**Background**

A firm that rents machines to painting contractors needs a mobile robot that sprays the walls of emptied rooms. Painters now carry an airless gun for hours. The product is a self-driving base with a spraying arm. The paint pump stands apart and feeds it through a hose. The maker is a small robot workshop that builds 25 a year. It can make its own simple forms and jigs, but orders no hardened production tooling.

**Goals**

- Carry 3 kg at the arm's tool face: gun, sensors and hanging hose.
- Hold the gun up to 1.8 m above the floor. The strip from there to a 2.4 m ceiling may be sprayed with the gun tilted.
- Drive at 1 m/s between rooms and climb a 5% ramp.
- Keep its grip with any one wheel on a 10 mm bump or hollow.
- Work two hours on a charge.
- Let the battery and the wheel drives be changed with the arm in place.

**Constraints**

- Base, with everything fixed to it but the arm: at most 680 mm wide and 1,000 mm long, for interior doors.
- At most 1.5 m high with the arm parked, and 125 kg in all.
- Paint at 138 bar, through a 1/4 inch NPSM hose connection. The pump's static earth wire must have a place to clip on.
- Tool face to ISO 9409-1-50-4-M6. The gun has a 13.5 mm mounting bore.
- A 150 N sideways push at the tool face, with the arm parked, must neither tip the robot nor turn a joint.
- 48 V supply, to suit the chargers on site.
- Paint mist settles on everything, and the outside is washed.
- People may walk in: they must be detected on all four sides, and stop buttons must be within reach. A stop must close the gun and hold the arm.

# The design

**What the room asks of the machine**

Two demands pull against each other. The gun has to work at 1.8 m, yet the parked robot may stand only 1.5 m high and must fit through doors. A long arm on a narrow base then tends to tip it. The governing load cases are the level arm with 3 kg, the 150 N push, and one wheel on a bump. Paint mist rules out open slides and open electronics.

**An arm that folds, on a low base**

A vertical slide is the obvious way to paint walls. A plain mast for 1.8 m is taller than the 1.5 m limit, and a telescopic one puts its sliding faces in the mist. I choose a six-axis arm, whose rotary joints can be sealed.

The shoulder is 680 mm above the floor, the upper arm is 575 mm long and the forearm 650 mm. Straight up, with the gun 103 mm above the wrist's centre, that gives 680 + 575 + 650 + 103 = 2,008 mm. Parked with the forearm drooping, the elbow's cover is the top, at about 1,340 mm.

The base is 580 x 890 mm. The battery lies low, behind the driven wheels, and a box for the electronics carries the arm.

**Keeping the driven wheels on the floor**

Two driven wheels steer by their difference in speed, and four castors carry the corners. Mounted rigidly, six wheels would leave a driven wheel hanging over a hollow. So each driven wheel shares a steel rocker with a rear castor, and a spring presses the rocker down.

- The spring has 4 mm wire, a 36 mm mean diameter and 8 coils: 81,500 x 4⁴ / (8 x 36³ x 8) = 7.0 N/mm. Compressed by 40 mm it gives 280 N.
- It acts 75 mm from the pivot and the wheel 150 mm. With 26 N from the rocker's own weight, the wheel keeps 280 x 75 / 150 + 26 = 166 N even if its castor carries nothing, and 148 N at the rocker's lower stop, where the spring is 5 mm longer.
- At a friction of 0.5 even 148 N gives about 52 N of pull, because pulling forward also lifts the wheel about its pivot. A 5% ramp asks 105 x 9.81 x 0.05 / 2 = 26 N of each wheel, and the motor gives 8.6 N m / 0.075 m = 115 N.
- The rocker swings 4° each way, which is 10.5 mm at the axle.

The pivot is behind the axle, so that braking presses the driven wheel down.

**Shoulder and waist: one unit, used twice**

I estimate 131 N m at the shoulder with the arm level and loaded. A frameless motor of 1.43 N m on a 160:1 strain wave gear at 70% gives 160 N m. The gear's own crossed roller bearing carries the arm. The same unit turns the waist. Each has a spring-applied brake and encoders on motor and output.

A one-sided yoke, milled from 6061, stands on a turned pedestal and joins the two units. Its leg is 88 x 19 mm. Pilots centre the flanges, and dowels in radial slots clock them. The upper arm is two 6.35 mm plates, 76 mm apart, bolted to a 38.1 mm square tube that takes the twist.

**The elbow is driven from below**

A third large unit at the elbow would be simple. Its bought pieces alone weigh 4.3 kg, and 4.3 x 9.81 x 0.575 = 24 N m would take the shoulder to 155 of its 160 N m. A ball screw keeps the motor down near the shoulder.

- Thrust: 2π x 1.1 N m x 0.9 / 2 mm = 3,100 N.
- The lever is shortest with the arm straight, at 23 mm, which gives 71 N m. Fully folded it is 25 mm.
- The level forearm asks about 63 N m: 2.5 kg at 0.35 m, 2.2 kg at 0.65 m and 5.5 kg at 0.75 m.
- The stroke is 178 mm, inside a closed barrel with a wiper.

The rod's eye cannot roll on its pin, so it also keeps the ball nut from turning.

**A wrist that folds back**

Three small joint units at 100:1 are linked by two equal angle brackets. They set the gun's turning axis 75 mm to the side of the roll axis, so the units fold past each other to 135°. An in-line wrist would meet its own housing sooner. Head, gun unit and payload ask about 6.6 kg x 9.81 x 0.15 m = 9.7 N m, against 16 N m rated.

The tool flange has four M6 on a 50 mm circle. A 13 mm rod takes the gun's bore.

**Paint, air and cables**

Six lines, the air tube among them, rise through the waist's 22 mm bore and loop behind the shoulder. Slip rings carry power and signals through the wrist. Paint stays outside: its hose hangs from the elbow to the rear, and a second loop under the forearm slides through a printed guide as the wrist moves.

The rigid paint pipe is 12.7 x 2.1 mm stainless steel. At 13.8 MPa its inner wall sees 13.8 x (6.35² + 4.25²) / (6.35² - 4.25²) = 36 MPa.

**Mist outside, people around**

Fabric covers enclose shoulder and wrist. A fan blows filtered air into the box, and the walled bay round the battery shares it. Two laser scanners in opposite corners look out through a 16 mm gap that runs all round the base.

Scanners and stop buttons feed a safety controller. Its relay takes the enable line from every drive and the release line from every brake and the gun's air valve. The brakes then close, and a spring shuts the needle.

**Making 25 a year**

- Chassis and rockers: S235, laser-cut and welded. Tabs and slots locate the spring shelves.
- Box walls and deck: 5052 sheet, laser-cut, with the end walls bent.
- Base shells and forearm cover: ABS, vacuum-formed over simple forms, so their walls have 3° of draft.
- Joint housings: turned 6061, with each bearing seat on the turning axis.
- Arm plates: laser-cut 6061; pilots, pivots and screw holes are machined afterwards.
- Head housings: printed in ASA, because they are small and full of bosses.

Motors, gears, brakes, bearings, battery, sensors, wheels and gun are bought.

**Assembly and service**

The chassis is welded, coated and wired, then the lower shells, scanners and upper shell go on. The rockers come last, from below. Joint units are closed on the bench. Box, waist, yoke, upper arm, forearm and wrist follow in that order. The fabric covers go on before the head, and the gun with its air valve and paint pipe comes last.

For a new drive, a jack takes the spring's force, the pivot pin draws inward and the rocker comes down. The rear castor leaves with it, so the arm must first be parked and the base set on stands under its chassis plate, clear of castors and rockers. The battery lifts out through the deck's rear lid and a hatch in the box's floor.

**Check against the brief**

- 3 kg payload: met by the torques above. The elbow has the least in hand. Reaching sideways, the level arm's 131 N m stays below the 177 N m that tips the base when its castors have swivelled inward.
- Gun at 1.8 m: met, 2.0 m. The tilted strip up to 2.4 m: to be tested.
- 1 m/s: met, 1.5 m/s. 5% ramp: met.
- Grip on a 10 mm bump or hollow: met by calculation.
- Two hours: to be tested. 960 Wh allows 480 W on average, and the electronics and compressor take about 190 W.
- Battery and drives changed with the arm in place: met.
- Base: met without the fold-out legs asked for below, 604 x 890 mm with the charging socket. Folded, the legs must keep within 680 x 1,000 mm. The parked arm reaches past the front and its gun past one side, so it must be turned in before a narrow door.
- Parked height: met, about 1,340 mm. Mass: 105 kg estimated without the legs, to be weighed with them.
- 138 bar: met in the pipe, whose 36 MPa compares with at least 170 MPa at yield, and in inlet, fittings, filter and gun, all rated for 350 bar. Both hoses must be ordered as conductive airless hose rated for 200 bar or more.
- NPSM inlet, earth lug, tool face, gun bore and 48 V: met.
- 150 N push: met by calculation, but for the lean named below. It makes 150 x 0.92 = 138 N m at the floor, and the parked head's overhang adds about 11 N m. Against that stand 1,030 N x (0.2 - 0.028) m = 177 N m, as a castor's wheel can stand 28 mm inside its swivel. It puts 74 N m on the waist, rated 160, and with the head's weight about 11 N m on the wrist's roll axis, rated 16.
- Mist, washing, detection and stopping: to be tested. For washing, the felt-covered vents in the rear wall need caps, which aren't drawn yet.
- Stop buttons within reach: met from the front and both sides, but not from behind. Both are on the front half of the deck, from behind over 0.7 m in and past the arm. A third has to be added on the rear wall.

These weak spots stay open:

- The shoulder gear can peak at 450 N m, which would tip the base, so the controller must limit the arm's acceleration to what keeps the moment at the floor below 177 N m. Level to the side, the arm's weight leaves 177 - 131 = 46 N m for it. In a stop the brakes halt the arm without regard to this limit, so the controller also limits the arm's speed to one from which they don't tip the base. That speed has still to be found by test.
- The same 150 N push on a raised arm would also tip it. The worst is a straight arm at 55° to the side, with the tool face 1.75 m up: with the arm's own weight that makes 150 x 1.75 + 131 x cos 55° = 338 N m. Before release the base must get fold-out legs, below the scanners' gap, that widen its stance to bear this whenever the arm is raised or stretched out, at the cost of some mass and a pause at each stretch of wall. Until then this need is missed. The feet have to stand more than 338 / 1,030 = 0.33 m out to each side, where the castors can stand at only 0.17 m. How far they reach to the front, what folds and locks them, and how the safety controller keeps the arm down until they stand, has still to be worked out. The model still lacks these legs.
- Before it tips, at an estimated 150 N m sideways, the chassis leans on its springs as far as the rockers' stops. The push on the parked arm comes close to that. How far the lean shifts the weight must still be worked into the tipping sum, and the push tried on the first robot.
- Both front castors meeting a square 10 mm edge from rest need more force than the driven wheels can pull. It needs a run-up or an angled approach. The rental firm has still to be asked whether its rooms have such sills; if so, a small ramp must come with the robot.
- The head can reach the forearm in some bent poses, which the controller leaves out.

design.py (build123d, millimetres) builds the pieces and their assembly, and ends with product, the parts list, where each made piece names the folder of its shop programs. Its other words: bodies: what moves as one, the first standing still; joins: how the copies of a body hold; joints: a tree, each at 0 in the pose drawn; stops: copies that meet at the end of a range; loops: pins that close a linkage; couples: gears, screws, belts and cables; rolls: how it runs on the floor; springs: their two ends; cables: drawn only; order: each copy with the way it comes from, and how far; show: about six seconds of the product at work; along: threaded on before the wire is fixed; slings: cloth or cord fast to two bodies; bends: pressed aside as the other moves; yearly: how many are made in a year; spec: the ratings, loads, sizes and flows of such a product; drives: what moves each axis; tools: tool points with their payload; unit: two parts of one bought reducer or screw; tolerances: datums, sizes and fits that matter, by piece. Part 1 of 7:

FILE: design.py
"""Mobile spray painter: a differential-drive base, an equipment box and a six-axis arm with an airless gun."""

import math
from functools import cache
from statistics import fmean
from types import SimpleNamespace

from build123d import *


# ---- Shells of the base
BASE_W = 580
BASE_L = 890
BOW_R, CORNER_R = 1200, 80
BOW_FLAT = 5  # short straight between bow and corner
SKIRT_Z, SKIRT_SHOULDER_Z, SKIRT_TOP = 33, 55, 80
PANEL_Z, LEDGE_Z, LEDGE_R = 66, 162, 4
SHELL_Z, BASE_H, SHELL_R = 242, 298, 12
SHELL_T = 3
DRAFT = 3  # of all formed walls
LEDGE_INSET = 40
SHELL_OPENING, SHELL_SCREWS = (-150, 150, -260, 322), (199, 110)
SHELL_PLUG_X, SHELL_PLUG_Z, SHELL_PLUG_HOLE, SHELL_VENT = 158, 269, 16, (-82, 249)
SHELL_RIB_T, SHELL_RIB_REACH, SHELL_RIB_X, SHELL_RIB_Y = 6, 34, 67, (95, 285)
BAND_INSET, BAND_H = 8, 28
UPPER_BAND_Z, SCANNER_NOTCH_Z = (44, 88), 66  # above the ledge; the scanners look through the gap between the two bands, all round
LIGHT_FROM, LIGHT_PAST_CORNER, LIGHT_Z, LIGHT_H = 152, 12, 2, 15
LABEL_W, LABEL_Z, LABEL_H, LABEL_T = 110, 115, 59, 1.5
LABEL_TAPE, LABEL_TAPE_X = (19, 1.1, 38), 40  # on two strips of foam tape
ANTENNA_SPOTS = {"Whip": (-138, -385), "Paddle": (72, -394), "Rod": (136, -376)}
ANTENNA_TILT, SMA_NUT = 16, 2

# ---- Chassis and running gear
PLATE_T = 4.76
CHASSIS_INSET = 16
CHASSIS_Z = LEDGE_Z - SHELL_T
UNDERSIDE = CHASSIS_Z - PLATE_T
FRAME_Z = BASE_H - SHELL_T
FRAME_W, FRAME_L, FRAME_RIM = 460, 720, 62
CORNER_X, CORNER_Y = 197, 330  # the box's four screws
POST_W, POST_WALL, POST_X, POST_Y = 38.1, 2.1, 142, 328
CASTOR_D, CASTOR_TRAIL, CASTOR_HOLES, CASTOR_PLATE_T = 100, 28, 30, 5
CASTOR_X, CASTOR_Y, CASTOR_PAD, RISER_T = 200, 330, 76.2, 25.4
CASTOR_H = UNDERSIDE - RISER_T
WHEEL_D, WHEEL_W, WHEEL_X = 150, 45, 238
SWING_X, SWING_T, SWING_TRAVEL = 204, 7.94, 4
PIVOT_Y, PIVOT_Z, PIVOT_D, PIVOT_L = 150, 40, 12, 54  # behind the axle, so that braking presses the wheel down
SWING_HORN = 80  # half length of the edge whose two ends are the swing arm's stops
LUG_GAP = PIVOT_L + 2.6
SPRING_X, SPRING_Y = 175, 75  # inboard of each swing arm, between its pivot and its driven wheel
SPRING_WIRE, SPRING_D, SPRING_COILS, SPRING_FREE, SPRING_FITTED = 4, 40, 8, 120, 80
SPIGOT_D, SPIGOT_H, SPIGOT_STUB_D, SPIGOT_STUB_L = 30, 14, 16, 3
SPIGOT_HOLE = SPIGOT_STUB_D + 0.4
SHELF_W, SHELF_TAB, SHELF_PLAY = 46, 20, 0.25  # the play is on each side of the tab
SHELF_Z = UNDERSIDE - SPRING_FITTED
GEARHEAD_PCD, GEARHEAD_PILOT, AXLE_D = 52, 40, 16
MOTOR_SOCKET, MOTOR_PLUG = (-38, -155), (16, 1, 32)  # on the motor's front side; thread, pitch and length of the plug
BATTERY, BATTERY_Y, BATTERY_Z, VOLTS = (170, 260, 150), 185, 42, 48
SHEET_T, BEND_R = 2.66, 3
STRAP_W, STRAP_HOLE_X = 30, 106
LEDGE_SCREWS = [(sx * x, sy * y) for x, y in ((263, 190), (120, 411)) for sx in (1, -1) for sy in (1, -1)]
SCANNER, SCANNER_EAR, SCANNER_DROP = (-223, -359), 47, 40  # hung upside down in two opposite corners, where each sees two sides
HATCH = (-120, 120, -90, SHELL_OPENING[3])  # in the box's floor: the battery and the chassis' units come out through it
BAY_X, BAY_T, BAY_BEND_R, BAY_LAP, BAY_SEAM = 208, 2, 6, 16, 0.1  # the walls round battery and electronics, inside the scanners' lines of sight

# ---- Equipment box
BOX_W = 540
BOX_L = 720
WALL_T, WALL_R, WALL_RETURN = 1.9, 2, 30
FLOOR_Z = BASE_H + PLATE_T
ARM_PLATE_Z, ARM_PLATE_T, ARM_PLATE_RIM = 505, 12.7, 32
GASKET_T, GASKET_GAP, DECK_T = 3, 2, 3.04
DECK_Z = ARM_PLATE_Z + GASKET_GAP + DECK_T
WALL_Z0, WALL_Z1 = BASE_H + 1, ARM_PLATE_Z - 0.5
PILLAR_W = 31.75
PILLAR_X = BOX_W / 2 - 2 * WALL_T - PILLAR_W / 2
PILLAR_Y = BOX_L / 2 - WALL_T - PILLAR_W / 2
PILLAR_H = ARM_PLATE_Z - ARM_PLATE_T - FLOOR_Z
SCREW_OFFSET, UPPER_SCREW_Z, LOWER_SCREW_Z = 9, 486, 327
SIDE_SCREW_Z = (342, 462)
LID_SCREWS = [(way * x, y) for way in (1, -1) for x, y in ((PILLAR_X, 75), (PILLAR_X, 225), (150, PILLAR_Y), (120, 9))]
DECK_SCREWS = [(x, -y) for x, y in LID_SCREWS]
CROSS_BAR, DECK_SEAM = 16, 0.25  # half widths
FAN_X, FAN_Z, FAN_HOLES, VENT_X = -130, 420, 71.5, 110
MAIN_SWITCH, SWITCH_HOLES, KNOB_D, PAINT_INLET = (150, 350), 24, 40, (205, 440)  # on the rear wall
EARTH_LUG = (-312, 314)
CHASSIS_EARTH, ARM_PLATE_EARTH, TAG_T, TAG_L, TAG_BARREL, TOOTH_T = (110, -60), (80, -336), 0.8, 17, 4.5, 0.6
SOCKET_Y, SOCKET_Z = -290, 422
STOP_BOX, RESET_BOX, SIDE_SENSOR = (-208, -300), (112, -262), (228, -262)
CAMERA_Y, CAMERA_Z, CAMERA_HOLES = -243, 33, 45
FENDER, FENDER_BEND_R = (186, -100), 6
STOP_SOCKET, SOCKET_THREAD = (-84, -300), (12, 1)
DECK_GROMMETS = [(-70, -255), (150, -245), (188, -280)]

# Electrical units on the chassis and on the box's floor: x, y, length, width, height
CHASSIS_UNITS = {
    "Base computer": (0, -235, 180, 130, 55), "Wheel controller": (0, -60, 140, 110, 35),
    "Converter": (150, 100, 70, 130, 35), "Router": (150, -180, 75, 100, 30), "Loudspeaker": (-150, -180, 60, 60, 30),
}
BOX_UNITS = {
    "Vision computer": (175, -190, 130, 190, 70), "Compressor": (185, 205, 85, 150, 105),
    "Safety relay": (-205, -255, 45, 100, 110), "Safety controller": (-128, -255, 45, 100, 110),
    "Contactor": (-185, -90, 45, 55, 65), "Second contactor": (-185, -160, 45, 55, 65), "Brake chopper": (-185, 230, 70, 110, 40),
    "Fuse block": (-180, 25, 70, 110, 35), "Control fuse block": (-180, 130, 70, 50, 30), "Arm fuse block": (0, -280, 100, 50, 30), "Earth bar": (125, -322, 60, 24, 18),
}
EAR = 7  # from a unit's end to its fixing screw
ELBOW_DRIVER, INTERFACE, SERVO_CONNECTOR = (180, -35), (182, 70), (70, -110)
INTERFACE_SIZE, INTERFACE_HOLES = (100, 80), (45, 35)
INTERFACE_PLUGS = {"supply": (-42, -22), "bus": (-42, 0), "fan": (-42, 20), "compressor": (42, 20), "sensor": (28, -34),
                   **{f"light {k + 1}": (10 * k - 15, 34) for k in range(4)}}
BOARD_T, BOARD_LIFT = 1.6, 10

# ---- Axes of the arm, and its pose
ARM_Y, SHOULDER_Z = -170, 680
UPPER_ARM, FOREARM = 575, 650
WAIST_ANGLE, FOREARM_DROOP, HEAD_ANGLE = -98.5, 38.5, 95
ELBOW_OPEN = 90 - FOREARM_DROOP
ELBOW_FOLDED, ELBOW_STRAIGHT = 30, 180

# ---- Joint units. z runs along the axis, from the output face, and is negative behind it.
LARGE = SimpleNamespace(  # waist and shoulder: size 40 flat strain wave gear, 85 mm frameless motor
    name="Large", ratio=160, outer=126, hub=88, spigot=50, spigot_h=3, hub_l=22, hub_screw=8, hub_pcd=70, hub_thread=14,
    front=-7.5, pilot=96, back=-52, case_screw=5, case_screws=8, case_pcd=114, o_ring=(103, 1.5),
    nose=100, nose_z=-47, wave=(-46, -34), wave_hub=(-42.5, -30.5), hub_press=0.06, seal=(35, 42, 4), bearing=(35, 47, 7), inner_ring=38.8, bearing_z=(-55.5, -87.5),
    stator=85, air_gap=52, stator_z=(-79, -57), rotor_z=(-75.5, -60.5), end=-83.5, plate=102, plate_z=-90, screw=3, plate_pcd=92,
    brake=68, brake_z=-101, brake_pcd=58, spacer_pcd=78, board=92, board_z=-109, board_hole=23, cap_z=-122.6, rings=(38, 50),
    bore=29, tube=25, passage=22, tube_bearing=(25, 32, 4), tube_ring=27.4, tube_seal=(25, 32, 4),
    port_d=8, port_z=-115.5, lead=3.5, core=2, lead_pcd=76, inlet="socket", terminals=(0,), terminal_r=38, wire=(2.15, 6), brake_lead=255, socket=(39.5, 247))
SMALL = SimpleNamespace(  # wrist: size 17 flat strain wave gear, 50 mm frameless motor
    name="Small", ratio=100, outer=64, hub=42, spigot=15, spigot_h=2, hub_l=13, hub_screw=4, hub_pcd=24, hub_thread=8,
    front=-7, pilot=46, back=-26.5, case_screw=3, case_screws=6, case_pcd=56, o_ring=(48, 1),
    nose=44, nose_z=-24, wave=(-23, -17), wave_hub=(-20.5, -14.5), hub_press=0.04, seal=(15, 21, 3), bearing=(15, 24, 5), inner_ring=17.9, bearing_z=(-30.5, -53),
    stator=50, air_gap=30, stator_z=(-47.5, -31.5), rotor_z=(-44.5, -34.5), end=-50.5, plate=64, plate_z=-55.5, screw=2.5, plate_pcd=55,
    brake=37, brake_z=-65.5, brake_pcd=31, spacer_pcd=44, board=56, board_z=-73.5, board_hole=9.5, cap_z=-99.1, rings=(18.5, 25.5),
    bore=10.5, tube=8, passage=5.8, tube_bearing=(8, 12, 3.5), tube_ring=9.4, tube_seal=(8, 12, 3),
    port_d=13, port_z=-82, lead=2.5, core=1.6, lead_pcd=44, inlet="port bush", terminals=(0, 120), terminal_r=23, wire=(1.75, 5.4), brake_lead=268, socket=(22.5, 238))
WAVE_SPRING = 1.3  # fitted height of the spring behind the floating bearing
RING_GAP, RING_FACE = 0.5, 2  # between the output's and the motor's encoder ring; from the shaft's end to the plane of both their tracks
READ_HEAD, READ_ANGLES = (3, 5, 3.1), (150, 270)  # each stands on the driver board, 0.4 off its track
SLIP_RING, SLIP_RING_LIFT, SLIP_RING_NOSE = (16, 19), 2.5, 8  # on the axis of each wrist unit, behind its board
CONNECTOR, CONNECTOR_HOLLOW = (12, 14, 6.5), 0.25  # length, width and height of each half of a harness connector
CAP_WALL, CAP_GASKET_T, CAP_GASKET_GAP = 2, 2, 1.6
PILOT_PLAY, GLUE_PLAY, PRESS, SLIP = 0.04, 0.06, 0.02, 0.02

# ---- Shoulder and upper arm
SIDE_GAP, SIDE_T, SIDE_RING_R, ELBOW_END_R = 76, 6.35, 65, 26
SHOULDER_FACE = SIDE_GAP / 2 - LARGE.front
YOKE_T, YOKE_FOOT, YOKE_R, YOKE_DROP, YOKE_ROOT_R, YOKE_HEEL_D = 19, 25, 44, 72.5, 10, 100  # the heel is a cone round the waist's axis
YOKE_PORT, HUB_SEAT, DOWEL = 19, 10, (8, 20)  # the cables' way out; metal under the hub screws' heads; the dowels in each of the arm's three flanges
DOWEL_ANGLE, DOWEL_SLOT = 60, (9, 11)  # between two screws; length and depth of the slot for a dowel's free end
PEDESTAL_D, PEDESTAL_BORE = 88, 44
WAIST_FACE = ARM_PLATE_Z - ARM_PLATE_T - LARGE.front
PEDESTAL_H = SHOULDER_Z - YOKE_DROP - YOKE_FOOT - WAIST_FACE
FOOT_SCREW_L, FOOT_SCREW_IN = 110, 12  # through foot and pedestal into the waist gear's steel flange
SIDE_OUTLINE = [(0, 0, SIDE_RING_R), (105, 112, -60), (6, 235, 60), (6, 325, 60), (0, UPPER_ARM, ELBOW_END_R), (-24, 488, 12), (-96, 112, -60)]
SIDE_WINDOWS = [[(-14, 236, 10), (50, 236, 10), (50, 312, 10), (-14, 312, 10)], [(-14, 348, 10), (46, 348, 10), (27, 468, 10), (-14, 468, 10)]]
SPINE_W, SPINE_WALL, SPINE_X, SPINE_Z = 38.1, 3.2, -14, (202, 492)
SPACER_H, SPACER_Z, SPINE_BOLT_X = 18, (216, 330, 483), 12  # blocks between the spine and the sides, each with a pair of through bolts
BUFFER_Z = (356, 436)
GUSSET_T = 4.76
GUSSET_OUTLINE = [(14, 128, 5), (45, 128, 5), (52, 176, 10), (4, 230, 6), (-35, 230, 6), (-35, 200, 10)]
GUSSET_SCREWS = [(30, 139), (4, 186)]

# ---- Elbow and its screw actuator
TRUNNION_X, TRUNNION_Z, PIN_D = 30, 165, 10
TRUNNION_PIN_L, COLLAR_SEAT_D, COLLAR_SEAT_T = 24, 14.5, 1.5
LEVER, LEVER_DROP = 92, 13.5  # the drop gives both ends of the elbow's range a like lever
BLOCK_W, BLOCK_Z, BLOCK_PCD, BLOCK_PILOT, RETAINER_T = 48, (-14, 11.5), 40, 22, 7
THRUST_BEARING, BEARING_Z = (10, 30, 18), -8
RETAINER_SPIGOT = 2
SCREW_D, SCREW_LEAD, SCREW_END, SCREW_JOURNAL, TIP_BUSH_L = 14, 2, 251, 8, 10
ROD_D, ROD_WALL = 19.05, 1.6
PLUG_Z, ROD_Z, NUT_Z, NUT_D, NUT_L = -30, (-264, -33), -280, 26, 24  # from the rod end's eye
NUT_THREAD, NUT_PITCH, NUT_NOSE, PLUG_THREAD = 22, 1.5, 8, 19.5
BARREL_D, BARREL_WALL, BARREL_Z, ROD_GUIDE_Z = 28.575, 0.9, (14, 278), (266, 284)
ROD_BUSH, ROD_WIPER = (22, 12), (ROD_D, 24, 3)
EYE_D, EYE_L, EYE_W, EYE_BUSH_L, EYE_THREAD = 26, 24, 17, 8, (-16, -47)
SERVO = SimpleNamespace(  # 68 mm frameless motor on the screw's own end
    neck=50, neck_z=-51, outer=73, end=-92, wall_z=-26, brake=37, brake_z=-43, brake_pcd=31, port_d=7, port_z=-47,
    stator=68, air_gap=42, stator_z=(-83.5, -53.5), rotor_z=(-80, -57), hub=30, plate=69, plate_z=-84, bearing=(8, 16, 5), inner_ring=10.6, encoder_pcd=28)
ELBOW_BEARING, ELBOW_INNER_RING = (15, 42, 13), 23.5  # 6302-2RS, 5.4 kN static each
CHEEK_T, CHEEK_R, CHEEK_BOSS_D, PIN_SCREW_Y, ENCODER_L = 16, 28, 18, 13.5, 7
CHEEK_BOSS = EYE_W / 2 + 1.2
CHEEK_SCREWS, CHEEK_DOWELS, ENCODER_SCREWS = [(42, 11), (42, -11), (66, 0)], [(34, 0), (76, 0)], [(25, 9), (25, -9)]

# ---- Forearm
TUBE_W, TUBE_WALL, TUBE_TAIL = 69.85, 1.6, -35
TUBE_SLOT_W, TUBE_SLOT_END = 32, 152
COVER_T, COVER_R, COVER_BOTTOM = 2, 11, -36
COVER_TAIL, COVER_CREST, COVER_END = -80, -20, 570
COVER_HALF_W, COVER_TOP = (60, 42), (69, 44)  # at the elbow and at the wrist
COVER_TAPER_END = (360, 300)  # of its width and of its height
RIB_X, RIB_H, RIB_R, RIB_HALF = (-12, 10, 32, 54, 76), 2, 5, 38
COVER_SCREW_X, COVER_SCREW_Z = (390, 495), 4
COVER_TOLERANCE = 0.1  # of the formed wall's thickness
HOSE_PORT, BRIDGE_SCREW, TEACH_BUTTON = (40, 5), (31, 18), (-60, 20)
BRIDGE_T, BRIDGE_H, BRIDGE_SCREW_Y = 12.7, 10, 10
HOSE_D, HOSE_CLAMP_X, HOSE_CLAMP_Z, CLAMP_TAB, CLAMP_R = 8, (88, 122), 25, 11, 5.5
GUIDE_X, GUIDE_Y, GUIDE_Z, GUIDE_BORE, GUIDE_FOOT = 230, (-12, 34), -50, 18, 6
TUBE_GROMMET, RIVET_NUT = (272, -14), (6, 10)

# ---- Wrist
BRACKET_T, BRACKET_RISE, BRACKET_REACH, BRACKET_HALF, BRACKET_RING_R = 6.35, 46, 29, 21, 33
WRIST_FACE = FOREARM - BRACKET_RISE
WRIST_NECK_D, WRIST_NECK_L, WRIST_COLLAR_T = 69, 27, 3  # the forearm's end is round where the gun turn unit's cap rolls past it
WRIST_COLLAR_Z = SMALL.front - WRIST_NECK_L - WRIST_COLLAR_T
TUBE_END = WRIST_FACE + WRIST_COLLAR_Z
PLUG_L, PLUG_SCREW_Y = 12, 26
FLANGE_H, FLANGE_D, FLANGE_PCD, FLANGE_PILOT = 37, 63, 50, 31.5  # ISO 9409-1-50-4-M6

# ---- Fabric covers. Rows: height, left edge, right edge, depth in front, depth behind.
CLOTH_T, CUFF_H = 1, 8
HOOK_TAPE, AIR_LINE_HOLE = (25, 12, 6), (56, -34)
GAITER_D, GAITER_Z, GAITER_PLEATS = 103, (-113, -100), 12  # 130 mm of spare cloth for the shoulder's swing
SHOULDER_BAG = [(-119, -52.5, 52.5, 52.5, 52.5), (-100, -52.5, 52.5, 52.5, 52.5), (-95, -58, 57, 56, 80), (-88, -65, 65, 61, 100), (-76, -73, 71, 68, 120), (-50, -80, 70, 76, 142), (-10, -81, 70, 78, 150),
                (25, -81, 70, 78, 150), (50, -80, 67, 77, 148), (75, -73, 63, 75, 140), (100, -69, 60, 74, 120), (112, -63, 57, 73, 103), (121, -52, 52, 70, 86)]
BAG_DENT = (140, 52, 11)  # in its front: turn from the right seam, height and depth

# Each link of the wrist has a pouch of its own, so that no cloth spans a joint. z runs along the pitch axis, from the gap between the two; a flat panel closes each at x = flat.
# Rows: level, and the reach from that axis at each of the angles. Creases: angle and level of both ends, and depth.
POUCH_GAP, POUCH_GAP_Y, POUCH_MOUTH, NECK_PLAY = 0.5, -40.75, 75, 1
BINDING, CREASE_ANGLE = (3, 2), 6
PITCH_POUCH = SimpleNamespace(
    flat=BRACKET_T - BINDING[0] - BRACKET_RISE, angles=(0, 30, 55, 70, 95, 125, 160, 200, 235, 270, 300, 330),
    rows=[(0, 56, 62, 82, 132, 104, 76, 60, 60, 56, 45, 47, 51), (26, 56, 63, 84, 128, 102, 75, 60, 60, 55, 45, 46, 50), (45, 55, 62, 81, 108, 95, 72, 58, 58, 53, 45, 45, 49),
          (70, 52, 59, 78, 103, 90, 69, 56, 55, 48, 42, 43, 46), (92, 48, 54, 72, 97, 83, 65, 52, 49, 42, 39, 39, 42), (108, 40, 44, 56, 72, 70, 60, 42, 39, 37, 37, 37, 37),
          (117, 26, 28, 34, 42, 48, 46, 28, 24, 24, 24, 24, 24)],
    creases=[(345, 4, 352, 66, 5), (328, 22, 280, 72, 4), (325, 66, 318, 100, 3), (15, 0, 56, 108, 6), (36, -14, 72, 52, 6)])
TURN_POUCH = SimpleNamespace(
    flat=-52, angles=(0, 20, 45, 90, 135, 160, 200, 225, 270, 315, 341),
    rows=[(0, 94, 76, 62, 50, 62, 70, 62, 47, 45, 80, 132), (12, 116, 92, 68, 52, 64, 74, 66, 52, 46, 76, 131), (26, 131, 98, 70, 52, 64, 76, 76, 62, 50, 72, 122),
          (40, 125, 94, 67, 50, 61, 74, 74, 60, 47, 66, 108), (53, 108, 84, 58, 42, 54, 70, 70, 54, 41, 58, 94), (63, 90, 68, 40, 29, 39, 58, 60, 42, 31, 43, 74),
          (71, 70, 38, 20, 14, 19, 38, 40, 22, 15, 21, 44)],
    creases=[(0, -14, 34, 52, 6), (4, 22, 26, 62, 3), (100, -6, 135, 44, 4)])

# ---- Head. x runs against the gun, z up from the wrist's centre.
HEAD_PLATE_T = 6.35
HEAD_Z = BRACKET_REACH + FLANGE_H + HEAD_PLATE_T
PRINT_WALL = 2.5
VALVE_BOX = (43, 158, -85, -14, HEAD_Z, 135)
VALVE_BOX_SCREWS = [(65, 126), (95, 126), (71, 90)]
HANGER_W, HANGER_WALL, HANGER_Y, HANGER_SCREW_X = 38.1, 3.2, -108, (10, 38)
EYE_BOX = (-4, 52, -130, -68, -64, BRACKET_REACH + FLANGE_H - HANGER_W)
EYE_WINDOW = (1, 11, -46, 8)
RAIL_T, RAIL_Y, RAIL_Z, RAIL_END, RAIL_POST = 9.53, -70, (117, 136), -128, (8, 38, 158)
RAIL_FLUTE, FLUTE_X, RAIL_WRAP_X, WRAP_T = (4, 1.5), (-123, 2), (-59, -21), 0.4
GUN_X, GUN_Y, GUN_Z, GUN_LUG = -70, -45, 103, 24
GUN_ROD_D, GUN_INLET_X, NOSE_X, NOSE_L, NOSE_TILT, GUARD_ROLL = 13, -38, -74, 48, 11, 20
NEEDLE_LIFT, GUN_SPRING_FITTED = 3, 28
PIPE_D, PIPE_WALL, PIPE_R, PIPE_Z, PIPE_END = 12.7, 2.1, 26, 178, 5  # the last: how far its ends stop short of the fittings' seats
FILTER_X, GUN_TOP, NPT, NUT_UNEF = 16, 17, (13.5, 1.41), (19.05, 1.27)  # 1/4 NPT; 3/4-20 of a 1/2 inch compression nut
FILTER_D, COUPLER_D, COUPLER_Y, COUPLER_Z = 22, 16, -30, 199
AIR_D, PUSH_IN, AIR_PORT_X, COUPLER_X = 6, 12, 13.5, 22  # the air tube, and how deep it sits in a push-in fitting
SADDLE_X, SADDLE_LUG, SADDLE_TOP, SADDLE_SCREW_X = (46, 112), 12, 162, (72, 100)
GUARD_THREAD = (22.225, 1.814)  # 7/8-14 UNF

# ---- Metric fasteners: pitch, clearance hole, key, and the diameters of cap, button and countersunk heads
METRIC = {2.5: (0.45, 2.9, 2, 4.5, 4.7, 5.6), 3: (0.5, 3.4, 2.5, 5.5, 5.7, 6.72), 4: (0.7, 4.5, 3, 7, 7.6, 8.96), 5: (0.8, 5.5, 4, 8.5, 9.5, 11.2),
          6: (1, 6.6, 5, 10, 10.5, 13.44), 8: (1.25, 9, 6, 13, 14, 17.92), 10: (1.5, 11, 8, 16, 17.5, 22.4)}
TAP_DRILL = {2.5: 2.05, 3: 2.5, 4: 3.3, 5: 4.2, 6: 5, 8: 6.8, 10: 8.5}
TAPPING_D, TAPPING_PILOT = 2.9, 2.3
BALL_BEAD = 1.4

SUB = Mode.SUBTRACT
CENTRE = ((0, 0),)


# ======== Features. Each works on the part that is being built; "at" lists places across the axis: (y, z), (x, z) or (x, y).

def sin(degrees):
    return math.sin(math.radians(degrees))


def cos(degrees):
    return math.cos(math.radians(degrees))


def tan(degrees):
    return math.tan(math.radians(degrees))


def clearance(d):
    return METRIC[d][1]


def bolt_circle(count, diameter, start=0):
    return [(diameter / 2 * cos(start + 360 * k / count), diameter / 2 * sin(start + 360 * k / count)) for k in range(count)]


def corners(x, y):
    return [(x, y), (-x, y), (-x, -y), (x, -y)]


def shifted(points, x, y):
    return [(u + x, v + y) for u, v in points]


def spots(at, level, axis="z", way=1):
    """Places at a level on an axis, whose own z points along that axis (way 1) or against it (way -1)."""
    turn = {"x": Rot(0, 90 * way, 0), "y": Rot(-90 * way, 0, 0), "z": Rot(90 - 90 * way, 0, 0)}[axis]
    return [Pos({"x": (level, u, v), "y": (u, level, v), "z": (u, v, level)}[axis]) * turn for u, v in at]


def outline(points):
    """A polygon; a third number rounds that corner."""
    with BuildSketch() as sketch:
        Polygon(*[p[:2] for p in points], align=None)
        for p in points:
            if len(p) > 2:
                fillet(sketch.vertices().sort_by_distance((p[0], p[1], 0))[0], p[2])
    return sketch.sketch


def belt(circles):
    """The outline that runs anticlockwise round circles (x, y, r); a negative radius makes a hollow, 0 a corner."""
    runs = []
    for (x0, y0, r0), (x1, y1, r1) in zip(circles, [*circles[1:], circles[0]]):
        heading = math.degrees(math.atan2(y1 - y0, x1 - x0) + math.asin((r0 - r1) / math.hypot(x1 - x0, y1 - y0)))
        runs.append(((x0 + r0 * sin(heading), y0 - r0 * cos(heading)), (x1 + r1 * sin(heading), y1 - r1 * cos(heading)), heading))
    with BuildSketch() as sketch:
        with BuildLine():
            for (start, end, heading), following in zip(runs, [*runs[1:], runs[0]]):
                Line(start, end)
                if math.dist(end, following[0]) > 1e-6:
                    TangentArc(end, following[0], tangent=(cos(heading), sin(heading)))
        make_face()
    return sketch.sketch


def rectangle(u0, u1, v0, v1, r=0):
    with BuildSketch() as sketch:
        with Locations(((u0 + u1) / 2, (v0 + v1) / 2)):
            RectangleRounded(u1 - u0, v1 - v0, r) if r else Rectangle(u1 - u0, v1 - v0)
    return sketch.sketch


def prism(sketch, start, end, axis="z", mode=Mode.ADD):
    plane = {"x": Plane.YZ.offset(start), "y": Plane.XZ.offset(-start), "z": Plane.XY.offset(start)}[axis]
    extrude(plane * sketch, end - start, dir=[float(axis == a) for a in "xyz"], mode=mode)


def block(x0, x1, y0, y1, z0, z1, r=0, axis="z", mode=Mode.ADD):
    """A cuboid whose four edges along the axis have the radius r."""
    sides = {"x": (y0, y1, z0, z1, x0, x1), "y": (x0, x1, z0, z1, y0, y1), "z": (x0, x1, y0, y1, z0, z1)}[axis]
    prism(rectangle(*sides[:4], r), *sides[4:], axis, mode)


def rod(d, start, end, at=CENTRE, axis="z", mode=Mode.ADD):
    with BuildSketch() as sketch:
        with Locations(*at):
            Circle(d / 2)
    prism(sketch.sketch, start, end, axis, mode)


def bore(d, start, end, at=CENTRE, axis="z"):
    rod(d, start, end, at, axis, SUB)


def hexagon(across, start, end, at=CENTRE, axis="z", mode=Mode.ADD):
    with BuildSketch() as sketch:
        with Locations(*at):
            RegularPolygon(across / 2, 6, major_radius=False)
    prism(sketch.sketch, start, end, axis, mode)


def turned(profile, at=CENTRE, axis="z", mode=Mode.ADD):
    """Revolves a closed profile of (diameter, level) points; a third number chamfers that corner."""
    plain, points = [Vector(p[0] / 2, p[1]) for p in profile], []
    for k, p in enumerate(profile):
        neighbours = (plain[k - 1], plain[(k + 1) % len(plain)])
        points += [plain[k] + (n - plain[k]).normalized() * p[2] for n in neighbours] if len(p) > 2 else [plain[k]]
    solid = Solid.revolve(Face(Wire.make_polygon([(p.X, 0, p.Y) for p in points])), 360, Axis.Z)
    add([solid.moved(place) for place in spots(at, 0, axis)], mode=mode)


def tapped(d, face, end, at=CENTRE, axis="z", mode=SUB):
    """A blind thread from the face to the level end, drilled three pitches deeper."""
    way, drill = math.copysign(1, end - face), TAP_DRILL[d]
    floor = end + way * 3 * METRIC[d][0]
    turned([(0, face), (d, face), (d, end), (drill, end), (drill, floor), (0, floor + way * 0.3 * drill)], at, axis, mode)


def countersunk(d, face, end, at=CENTRE, axis="z"):
    way, hole, head = math.copysign(1, end - face), clearance(d), METRIC[d][5]
    turned([(0, face), (head, face), (hole, face + way * (head - hole) / 2), (hole, end), (0, end)], at, axis, SUB)


def counterbored(d, face, seat, end, at=CENTRE, axis="z"):
    wide = METRIC[d][3] + (0.5 if d < 5 else 1)
    turned([(0, face), (wide, face), (wide, seat), (clearance(d), seat), (clearance(d), end), (0, end)], at, axis, SUB)


def box_section(width, wall, start, end, axis="z"):
    """Square tube with slightly rounded corners."""
    half = width / 2
    prism(rectangle(-half, half, -half, half, wall), start, end, axis)
    prism(rectangle(wall - half, half - wall, wall - half, half - wall), start, end, axis, SUB)


@cache
def sleeve(outer, inner, start, end):
    with BuildPart() as part:
        rod(outer, start, end)
        bore(inner, start, end)
    return part.part


# A bent strip starts at the origin along +x, and its thickness lies to the left. Its runs are (length,) for a straight
# and (radius, angle) for a bend, measured on the right-hand face; a negative radius and angle bend it to the right.

def run_length(run):
    return run[0] if len(run) == 1 else run[0] * math.radians(run[1])


def strip_point(runs, distance, inward=0):
    """x, y and heading at a distance along a strip."""
    x = y = heading = 0
    for run in runs:
        part = min(max(distance / run_length(run), 0), 1)
        distance -= run_length(run)
        if len(run) == 1:
            x, y = x + part * run[0] * cos(heading), y + part * run[0] * sin(heading)
        else:
            after = heading + part * run[1]
            x, y, heading = x + run[0] * (sin(after) - sin(heading)), y - run[0] * (cos(after) - cos(heading)), after
    return x - inward * sin(heading), y + inward * cos(heading), heading


def strip(runs, right, left, start=0, end=None):
    """The outline of a strip between two offsets, from one distance along it to another."""
    marks = [sum(map(run_length, runs[:k])) for k in range(len(runs) + 1)]
    end = marks[-1] if end is None else end
    with BuildSketch() as sketch:
        with BuildLine():
            for run, a, b in zip(runs, marks, marks[1:]):
                a, b = max(a, start), min(b, end)
                for offset in (right, left) if b - a > 1e-6 else ():
                    ends = [strip_point(runs, s, offset)[:2] for s in (a, (a + b) / 2, b)]
                    Line(ends[0], ends[2]) if len(run) == 1 else ThreePointArc(*ends)
            for s in (start, end):
                Line(strip_point(runs, s, right)[:2], strip_point(runs, s, left)[:2])
        make_face()
    return sketch.sketch


# ======== Standard parts

@cache
def screw(standard, d, length):
    with BuildPart() as part:
        if standard == "TAPPING":
            turned([(0, -length), (0.6, -length), (d, 0.8 * d - length), (d, 0), (1.9 * d, 0), (1.9 * d, 0.48 * d), (1.25 * d, 0.83 * d), (0, 0.83 * d)])
            block(-0.5 * d, 0.5 * d, -0.3, 0.3, 0.45 * d, d, mode=SUB)
            block(-0.3, 0.3, -0.5 * d, 0.5 * d, 0.45 * d, d, mode=SUB)
        else:
            _, _, key, cap, button, sunk = METRIC[d]
            head, top, socket = {
                "ISO4762": ([(d, 0), (cap, 0), (cap, d, 0.1 * d), (0, d)], d, key),
                "ISO7380": ([(d, 0), (button, 0), (button, 0.08 * d), (0.9 * button, 0.22 * d), (0.45 * button, 0.55 * d), (0, 0.55 * d)], 0.55 * d, 0.62 * d),
                "ISO10642": ([(d, (d - sunk) / 2), (sunk, 0), (0, 0)], 0, 0.62 * d),
                "ISO4026": ([(d, 0), (0, 0)], 0, 0.5 * d),
            }[standard]
            turned([(0, -length), (d, -length, min(0.12 * d, 0.6)), *head])
            hexagon(socket, top - 0.42 * d, top, mode=SUB)
    return part.part


@cache
def nut(d, across, height):
    with BuildPart() as part:
        hexagon(across, 0, height)
        turned([(0, 0), (across, 0), (1.2 * across, 0.2 * height), (1.2 * across, 0.8 * height), (across, height), (0, height)], mode=Mode.INTERSECT)
        bore(d, 0, height)
    return part.part


@cache
def make_tooth_washer():
    """Drawn pressed flat"""
    with BuildPart() as part:
        rod(10, 0, TOOTH_T)
        bore(1.2, 0, TOOTH_T, bolt_circle(10, 9.6))
        bore(5.3, 0, TOOTH_T)
    return part.part


@cache
def make_lock_nut():
    with BuildPart() as part:
        add(nut(6, 10, 5.2))
        turned([(6, 5.2), (9.4, 5.2), (8, 7), (6, 7)])
    return part.part


@cache
def dowel(d, length):
    with BuildPart() as part:
        turned([(0, 0), (d, 0, 0.1 * d), (d, length, 0.1 * d), (0, length)])
    return part.part


@cache
def flanged_bush(d, outer, length, flange):
    """Polymer plain bearing; its 1 mm flange stands on z = 0."""
    with BuildPart() as part:
        turned([(d + 0.04, -length), (outer + 2 * PRESS, -length, 0.3), (outer + 2 * PRESS, 0), (flange, 0), (flange, 1), (d + 0.04, 1)])
    return part.part


@cache
def o_ring(inner, cord):
    with BuildPart() as part:
        Torus((inner + cord) / 2, cord / 2)
    return part.part


@cache
def hex_spacer(d, length, stud):
    """Male-female spacer: it stands on z = 0, with its stud below."""
    with BuildPart() as part:
        hexagon(METRIC[d][3], 0, length)
        rod(d, -stud, 0)
        bore(d, length - 6, length)
    return part.part


@cache
def grommet(hole, wall, passage):
    with BuildPart() as part:
        turned([(passage, -wall - 1.5), (hole + 3, -wall - 1.5), (hole + 3, -wall), (hole, -wall), (hole, 0), (hole + 4, 0), (hole + 4, 2, 0.8), (passage, 2)])
    return part.part


def ball_row(d, width, play=0):
    """Drawn as a bead that runs round the inner ring"""
    return [(d, 0.4 * width - play), (d + BALL_BEAD, 0.4 * width - play), (d + BALL_BEAD, 0.6 * width + play), (d, 0.6 * width + play)]


def inner_ring(size, shoulder):
    d, _, width = size
    with BuildPart() as part:
        turned([(d, 0), (shoulder, 0), *ball_row(shoulder, width), (shoulder, width), (d, width)])
    return part.part


def outer_ring(size, shoulder):
    (_, d, width), inside = size, shoulder + 0.5
    with BuildPart() as part:
        turned([(d, 0), (inside, 0), *ball_row(inside, width, SLIP), (inside, width), (d, width)])
    return part.part


@cache
def lip_seal(d, outer, width):
    """Its lip points along z, toward the grease."""
    with BuildPart() as part:
        turned([(d + 1, 0), (outer + 2 * PRESS, 0, 0.2), (outer + 2 * PRESS, width, 0.2), (outer - 1.4, width), (outer - 1.4, 1), (d + 2, 1), (d + 1, width), (d - 0.1, width - 0.5)])
    return part.part


@cache
def make_harness_socket():
    """It ends the leads of one unit. Its adhesive base on z = 0 is hollowed for a wrist unit's cap; x runs toward its plug."""
    length, width, height = CONNECTOR
    with BuildPart() as part:
        block(-length, 0, -width / 2, width / 2, 0, height, 1, "x")
        bore(SMALL.plate, -length, 0, [(0, CONNECTOR_HOLLOW - SMALL.plate / 2)], "x")
        prism(connector_key(), -5, 0, "x", SUB)
    return part.part


@cache
def make_harness_plug():
    length, width, height = CONNECTOR
    with BuildPart() as part:
        block(0, length, -width / 2, width / 2, 0.5, height - 0.5, 2, "x")
        prism(connector_key(PRESS), -5, 0, "x")
    return part.part


def connector_key(tight=0):
    half, top = (CONNECTOR[1] + tight) / 2 - 1.5, CONNECTOR[2] - 1.2
    return outline([(-half, 1.2), (half, 1.2), (half, top - 2), (half - 2, top), (-half, top)])


def make_e_clip():
    with BuildPart() as part:
        rod(20, 0, 1.2)
        bore(10, 0, 1.2)
        block(-4.3, 4.3, 0, 11, 0, 1.2, mode=SUB)
    return part.part


# ======== Base: shells

BOW_ANGLE = math.degrees(math.asin((BASE_W / 2 - CORNER_R) / math.hypot(BOW_R - CORNER_R, BOW_FLAT)) - math.atan2(BOW_FLAT, BOW_R - CORNER_R))
SIDE_RUN = BASE_L / 2 - BOW_R + (BOW_R - CORNER_R) * cos(BOW_ANGLE) - BOW_FLAT * sin(BOW_ANGLE)


def rim_runs(inset, side_run=SIDE_RUN):
    """Half way round the base: side, corner, bow, corner, side."""
    corner = (CORNER_R - inset, 90 - BOW_ANGLE)
    return [(side_run,), corner, (BOW_FLAT,), (BOW_R - inset, 2 * BOW_ANGLE), (BOW_FLAT,), corner, (side_run,)]


def plan(inset):
    """The base seen from above, less an inset all round."""
    runs = rim_runs(inset)
    marks = [sum(map(run_length, runs[:k])) for k in range(len(runs) + 1)]
    half_w = strip_point(runs, marks[-1])[1] / 2
    with BuildSketch() as sketch:
        with BuildLine():
            for way in (1, -1):
                def at(s):
                    x, y, _ = strip_point(runs, s)
                    return way * (y - half_w), -way * x
                for run, a, b in zip(runs[1:-1], marks[1:], marks[2:]):
                    Line(at(a), at(b)) if len(run) == 1 else ThreePointArc(at(a), at((a + b) / 2), at(b))
                Line((way * half_w, -SIDE_RUN), (way * half_w, SIDE_RUN))
        make_face()
    return sketch.sketch


def tray_body(inset, z0, z1, r):
    """A drafted block of the base's plan with a rounded upper edge."""
    with BuildPart() as part:
        extrude(Pos(0, 0, z0) * plan(inset), z1 - z0, dir=(0, 0, 1), taper=DRAFT)
        fillet(part.edges().group_by(Axis.Z)[-1], r)
    return part.part


def on_bow(x, z):
    """A place on the upper shell's front, with z pointing out of it."""
    return Pos(0, BOW_R - BASE_L / 2, SHELL_Z) * Rot(0, 0, math.degrees(x / BOW_R)) * Pos(0, -BOW_R, 0) * Rot(90 - DRAFT, 0, 0) * Pos(0, z - SHELL_Z, 0)


SHELL_PLUGS = [on_bow(way * SHELL_PLUG_X, SHELL_PLUG_Z) for way in (1, -1)]
BOW_HOLES = [(place, SHELL_PLUG_HOLE) for place in SHELL_PLUGS] + [(on_bow(*SHELL_VENT), 4)]


def make_upper_shell():
    with BuildPart() as part:
        add(tray_body(0, SHELL_Z, BASE_H, SHELL_R))
        add(tray_body(SHELL_T, SHELL_Z, FRAME_Z, SHELL_R - SHELL_T), mode=SUB)
        block(*SHELL_OPENING, FRAME_Z, BASE_H, 30, mode=SUB)
        add([Solid.make_cylinder(d / 2, 8, Plane(place).offset(-5)) for place, d in BOW_HOLES], mode=SUB)
        bore(38, FRAME_Z, BASE_H, corners(CORNER_X, CORNER_Y))
        bore(6.5, FRAME_Z, BASE_H, ANTENNA_SPOTS.values())
        countersunk(4, BASE_H, FRAME_Z, corners(*SHELL_SCREWS))
    return part.part


@cache
def make_shell_plug():
    d, inside = SHELL_PLUG_HOLE, -SHELL_T - 0.1
    with BuildPart() as part:
        turned([(0, 1.5), (d - 4, 1.5), (d + 3, 0.7), (d + 3, 0), (d, 0), (d, inside), (d + 1, inside), (d - 1, inside - 2), (0, inside - 2)])
    return part.part


@cache
def make_shell_rib():
    """Cemented inside the upper shell, where it carries the upper band; x runs inward from the base's outline."""
    (foot, notch), finger, roof = (LEDGE_Z + z + 2 for z in UPPER_BAND_Z), BAND_INSET + SHELL_T + 0.05, FRAME_Z - 0.05
    wall = [(SHELL_T + 0.05 + (z - SHELL_Z) * tan(DRAFT), z) for z in (notch, roof - SHELL_R)]
    with BuildPart() as part:
        prism(outline([*wall, (wall[1][0] + SHELL_R, roof), (SHELL_RIB_REACH, roof), (SHELL_RIB_REACH, roof - 15), (finger + 8, foot), (finger, foot), (finger, notch, 1)]),
              -SHELL_RIB_T / 2, SHELL_RIB_T / 2, "y")
    return part.part


def make_lower_panel():
    with BuildPart() as part:
        add(tray_body(0, PANEL_Z, LEDGE_Z, LEDGE_R + 1))
        add(tray_body(SHELL_T, PANEL_Z, CHASSIS_Z, LEDGE_R + 1 - SHELL_T), mode=SUB)
        prism(plan(LEDGE_INSET), CHASSIS_Z, LEDGE_Z, mode=SUB)
        arch = WHEEL_X + WHEEL_W / 2 + 4
        block(-arch, arch, -35, 35, CHASSIS_Z, LEDGE_Z, 6, mode=SUB)
        bore(5.5, CHASSIS_Z, LEDGE_Z, LEDGE_SCREWS)
        for way in (1, -1):  # it is lowered over the frame's ears
            prism(scanner_ear(way, 12), CHASSIS_Z, LEDGE_Z, mode=SUB)
    return part.part


def skirt_body(wall, below=0, above=0):
    """A bumper that steps in to a collar, which is glued inside the lower panel."""
    collar = SHELL_T + 0.1
    rows = [(-below * tan(DRAFT), SKIRT_Z - below), ((SKIRT_SHOULDER_Z - SKIRT_Z) * tan(DRAFT), SKIRT_SHOULDER_Z),
            (collar - 6 * tan(DRAFT), PANEL_Z - 6), (collar + (SKIRT_TOP + above - PANEL_Z) * tan(DRAFT), SKIRT_TOP + above)]
    with BuildPart() as part:
        loft([Pos(0, 0, z) * plan(inset + wall) for inset, z in rows], ruled=True)
    return part.part


def make_skirt():
    with BuildPart() as part:
        add(skirt_body(0))
        add(skirt_body(SHELL_T), mode=SUB)
    return part.part


BAND_JOINT = 0.2
BAND_RUNS = rim_runs(BAND_INSET, SIDE_RUN - BAND_JOINT)
BAND_MIDDLE = sum(map(run_length, BAND_RUNS)) / 2
LIGHT_SPAN = (BAND_RUNS[0][0] - LIGHT_PAST_CORNER, BAND_MIDDLE - LIGHT_FROM)
CORNER_END = sum(map(run_length, BAND_RUNS[:2]))

LIGHT_WINDOWS = [(LIGHT_SPAN[0] + 6, CORNER_END - 1), (CORNER_END + BOW_FLAT + 1, LIGHT_SPAN[1] - 6)]  # behind each diffuser
BAND_WINDOWS = [span for start, end in LIGHT_WINDOWS for span in ((start, end), (2 * BAND_MIDDLE - end, 2 * BAND_MIDDLE - start))]


@cache
def make_band():
    with BuildPart() as part:
        prism(strip(BAND_RUNS, 0, SHELL_T), 0, BAND_H)
        for span in BAND_WINDOWS:
            prism(strip(BAND_RUNS, -1, SHELL_T + 1, *span), LIGHT_Z + 4, LIGHT_Z + LIGHT_H - 4, mode=SUB)
    return part.part


@cache
def make_upper_band():
    """Notched at a scanner, so that its window can be wiped."""
    with BuildPart() as part:
        prism(strip(BAND_RUNS, 0, SHELL_T), *UPPER_BAND_Z)
        prism(strip(BAND_RUNS, -1, SHELL_T + 1, BAND_RUNS[0][0] + 8, CORNER_END - 40), 0, SCANNER_NOTCH_Z, mode=SUB)
    return part.part


def light_runs(inset):
    bow = math.degrees((LIGHT_SPAN[1] - sum(map(run_length, BAND_RUNS[:3]))) / (BOW_R - BAND_INSET))
    return [*rim_runs(inset, LIGHT_PAST_CORNER)[:3], (BOW_R - inset, bow)]


DIFFUSER_INSET = BAND_INSET - SHELL_T - 0.1
DIFFUSER_RUNS = light_runs(DIFFUSER_INSET)
LED_INSET = BAND_INSET + SHELL_T + 0.1


@cache
def make_diffuser():
    with BuildPart() as part:
        prism(strip(DIFFUSER_RUNS, 0, SHELL_T), -LIGHT_H / 2, LIGHT_H / 2)
    return part.part


@cache
def make_led_strip():
    with BuildPart() as part:
        prism(strip(light_runs(LED_INSET), 0, 2.5), -6, 6)
    return part.part


LABEL_R = BOW_R - (LABEL_Z - PANEL_Z) * tan(DRAFT) + LABEL_TAPE[1] + LABEL_T
LABEL_RUNS = [(3,), (LABEL_R, math.degrees((LABEL_W - 3) / LABEL_R))]


def make_label_plate():
    with BuildPart() as part:
        prism(strip(LABEL_RUNS, 0, LABEL_T), 0, LABEL_H)
    return part.part


@cache
def make_label_tape():
    w, t, h = LABEL_TAPE
    with BuildPart() as part:
        block(-w / 2, w / 2, 0, t, 1, 1 + h)
    return part.part


# ======== Base: welded chassis

def ears(unit):
    x, y, length = unit[:3]
    return [(x - length / 2 - EAR, y), (x + length / 2 + EAR, y)]


CASTOR_SPOTS = corners(CASTOR_X, CASTOR_Y)  # the rear two ride on the swing arms
REAR_CASTOR_SCREWS, CASTOR_SCREWS = ([p for spot in pair for p in shifted(corners(CASTOR_HOLES, CASTOR_HOLES), *spot)] for pair in (CASTOR_SPOTS[:2], CASTOR_SPOTS[2:]))
SCANNER_SCREWS = [(way * x, way * y) for way in (1, -1) for x, y in shifted(bolt_circle(2, 2 * SCANNER_EAR, -45), *SCANNER)]
STRAP_SCREWS = [(STRAP_HOLE_X, BATTERY_Y), (-STRAP_HOLE_X, BATTERY_Y)]
CHASSIS_UNIT_SCREWS = [p for unit in CHASSIS_UNITS.values() for p in ears(unit)]
MOTOR_LEAD_HOLES, MOTOR_LEAD_HOLE = [(44, -145), (-44, -145)], 22
SPRING_SPOTS = [(SPRING_X, SPRING_Y), (-SPRING_X, SPRING_Y)]


def make_chassis_plate():
    with BuildPart() as part:
        prism(plan(CHASSIS_INSET), UNDERSIDE, CHASSIS_Z)
        half_w, half_l = BATTERY[0] / 2 + 1, BATTERY[1] / 2 + 1
        block(-half_w, half_w, BATTERY_Y - half_l, BATTERY_Y + half_l, UNDERSIDE, CHASSIS_Z, 3, mode=SUB)
        for x in (WHEEL_X - 26, -WHEEL_X - 74):
            block(x, x + 100, -50, 50, UNDERSIDE, CHASSIS_Z, 8, mode=SUB)
        bore(MOTOR_LEAD_HOLE, UNDERSIDE, CHASSIS_Z, MOTOR_LEAD_HOLES)
        bore(SPIGOT_HOLE, UNDERSIDE, CHASSIS_Z, SPRING_SPOTS)
        bore(12, UNDERSIDE, CHASSIS_Z, corners(POST_X, POST_Y))
        bore(9, UNDERSIDE, CHASSIS_Z, shifted([*CENTRE, *bolt_circle(6, 32)], *CHASSIS_UNITS["Loudspeaker"][:2]))  # it sounds downward
        bore(7, UNDERSIDE, CHASSIS_Z, CASTOR_SCREWS + SCANNER_SCREWS)
        bore(5, UNDERSIDE, CHASSIS_Z, STRAP_SCREWS)
        bore(4, UNDERSIDE, CHASSIS_Z, LEDGE_SCREWS + CHASSIS_UNIT_SCREWS + [CHASSIS_EARTH])
    return part.part


@cache
def make_post():
    with BuildPart() as part:
        box_section(POST_W, POST_WALL, CHASSIS_Z, FRAME_Z - PLATE_T)
    return part.part


def scanner_ear(way, r):
    a, b = SCANNER_SCREWS[2:] if way > 0 else SCANNER_SCREWS[:2]
    return belt([(*b, r), (*a, r), (way * (FRAME_W / 2 - 60), way * (FRAME_L / 2 - 20), r), (way * (FRAME_W / 2 - 20), way * (FRAME_L / 2 - 50), r)])


def make_top_frame():
    with BuildPart() as part:
        z0, half_w, half_l = FRAME_Z - PLATE_T, FRAME_W / 2, FRAME_L / 2
        block(-half_w, half_w, -half_l, half_l, z0, FRAME_Z, 20)
        for way in (1, -1):
            prism(scanner_ear(way, 9), z0, FRAME_Z)
        inside, end = half_w - FRAME_RIM, half_l - FRAME_RIM
        block(-inside, inside, -end, HATCH[2] - 40, z0, FRAME_Z, 40, mode=SUB)
        side = [(inside, HATCH[2], 20), (inside, end - 10, 40), (HATCH[1] - 10, end - 10, 10), (HATCH[1] - 10, HATCH[3], 10)]
        prism(outline(side + [(-x, y, r) for x, y, r in side[::-1]]), z0, FRAME_Z, mode=SUB)
        bore(22.4, z0, FRAME_Z, corners(CORNER_X, CORNER_Y))
        bore(4, z0, FRAME_Z, corners(*SHELL_SCREWS) + SCANNER_SCREWS)
    return part.part


@cache
def make_box_boss():
    """Takes an M10 screw of the box, and keeps its load off the plastic shell."""
    with BuildPart() as part:
        turned([(10, -15), (22, -15, 0.5), (22, 0), (28, 0), (28, SHELL_T, 0.3), (10, SHELL_T)])
    return part.part


def folded(*legs, thickness=SHEET_T, radius=BEND_R):
    """Runs of a strip with square bends, from the outside lengths of its legs; a negative leg follows a bend to the right."""
    runs = []
    for k, leg in enumerate(legs):
        if k:
            runs.append((radius + thickness, 90) if leg > 0 else (-radius, -90))
        runs.append((abs(leg) - (radius + thickness) * ((k > 0) + (k < len(legs) - 1)),))
    return runs


TRAY_W = BATTERY[0] + 2 * (SHEET_T + BEND_R)
TRAY_H = UNDERSIDE - BATTERY_Z + SHEET_T
TRAY_RUNS = folded(TRAY_H, TRAY_W, TRAY_H)
STRAP_H = BATTERY_Z + BATTERY[2] - CHASSIS_Z + SHEET_T
STRAP_FOOT = 30
STRAP_RUNS = folded(STRAP_FOOT, STRAP_H, -TRAY_W, -STRAP_H, STRAP_FOOT)
STRAP_HALF = TRAY_W / 2 + STRAP_FOOT - SHEET_T


def make_battery_tray():
    with BuildPart() as part:
        prism(strip(TRAY_RUNS, 0, SHEET_T), -BATTERY[1] / 2, BATTERY[1] / 2)
    return part.part


def make_battery_strap():
    with BuildPart() as part:
        prism(strip(STRAP_RUNS, 0, SHEET_T), -STRAP_W / 2, STRAP_W / 2)
        bore(6, 0, SHEET_T, [(STRAP_HALF - STRAP_HOLE_X, 0), (STRAP_HALF + STRAP_HOLE_X, 0)], "y")
    return part.part


BAY_Z = (CHASSIS_Z + BAY_SEAM, FRAME_Z - PLATE_T - BAY_SEAM)
BAY_START = (POST_X - POST_W / 2 + 2, POST_W / 2 - POST_Y + BAY_SEAM)
BAY_CORNER = [(BAY_LAP,), (BAY_BEND_R + BAY_T, 45), ((BAY_X - BAY_START[0] - BAY_LAP - BAY_BEND_R - BAY_T) / cos(45),), (BAY_BEND_R + BAY_T, 45)]
BAY_RUNS = [*BAY_CORNER, (-2 * (BAY_START[1] + strip_point(BAY_CORNER, math.inf)[1]),), *BAY_CORNER[::-1]]
SCANNER_LEAD_AT, SCANNER_LEAD_Z = sum(map(run_length, BAY_RUNS)) - 52, (238, 218)
SCANNER_LEADS = [Pos(x, y, z) * Rot(0, 0, heading) * Rot(90, 0, 0) for x, y, heading in [strip_point(BAY_RUNS, SCANNER_LEAD_AT)] for z in SCANNER_LEAD_Z]
BAY_END_Y = POST_Y + POST_W / 2 + BAY_SEAM
LIGHT_LEADS, ANTENNA_LEADS = [(x, 172) for x in (-104, 104)], [(x, 256) for x in (-70, 45, 75)]


@cache
def make_bay_side():
    """With the two ends it is bonded and sealed to chassis plate, posts and top frame. Bay and box are then one closed room, which the fan keeps under filtered air."""
    with BuildPart() as part:
        prism(strip(BAY_RUNS, 0, BAY_T), *BAY_Z)
        add([Solid.make_cylinder(GROMMET_HOLE / 2, 3 * BAY_T, Plane(place).offset(-2 * BAY_T)) for place in SCANNER_LEADS], mode=SUB)
    return part.part


def bay_end(leads):
    half = POST_X + POST_W / 2 - POST_WALL
    with BuildPart() as part:
        block(-half, half, 0, BAY_T, *BAY_Z)
        bore(GROMMET_HOLE, 0, BAY_T, leads, "y")
    return part.part


def make_bay_front():
    return bay_end(LIGHT_LEADS + ANTENNA_LEADS)


def make_bay_rear():
    return bay_end(LIGHT_LEADS)


# ======== Base: wheels and castors. Each swing arm rocks between a driven wheel and a rear castor, and a spring keeps that wheel loaded on an uneven floor.

PIVOT_TO_PLATE = UNDERSIDE - WHEEL_D / 2 - PIVOT_Z


@cache
def make_pivot_lug():
    with BuildPart() as part:
        prism(belt([(0, 0, 18), (26, PIVOT_TO_PLATE, 0), (-26, PIVOT_TO_PLATE, 0)]), -PLATE_T / 2, PLATE_T / 2, "x")
        bore(PIVOT_D + 0.3, -PLATE_T, PLATE_T, axis="x")
    return part.part
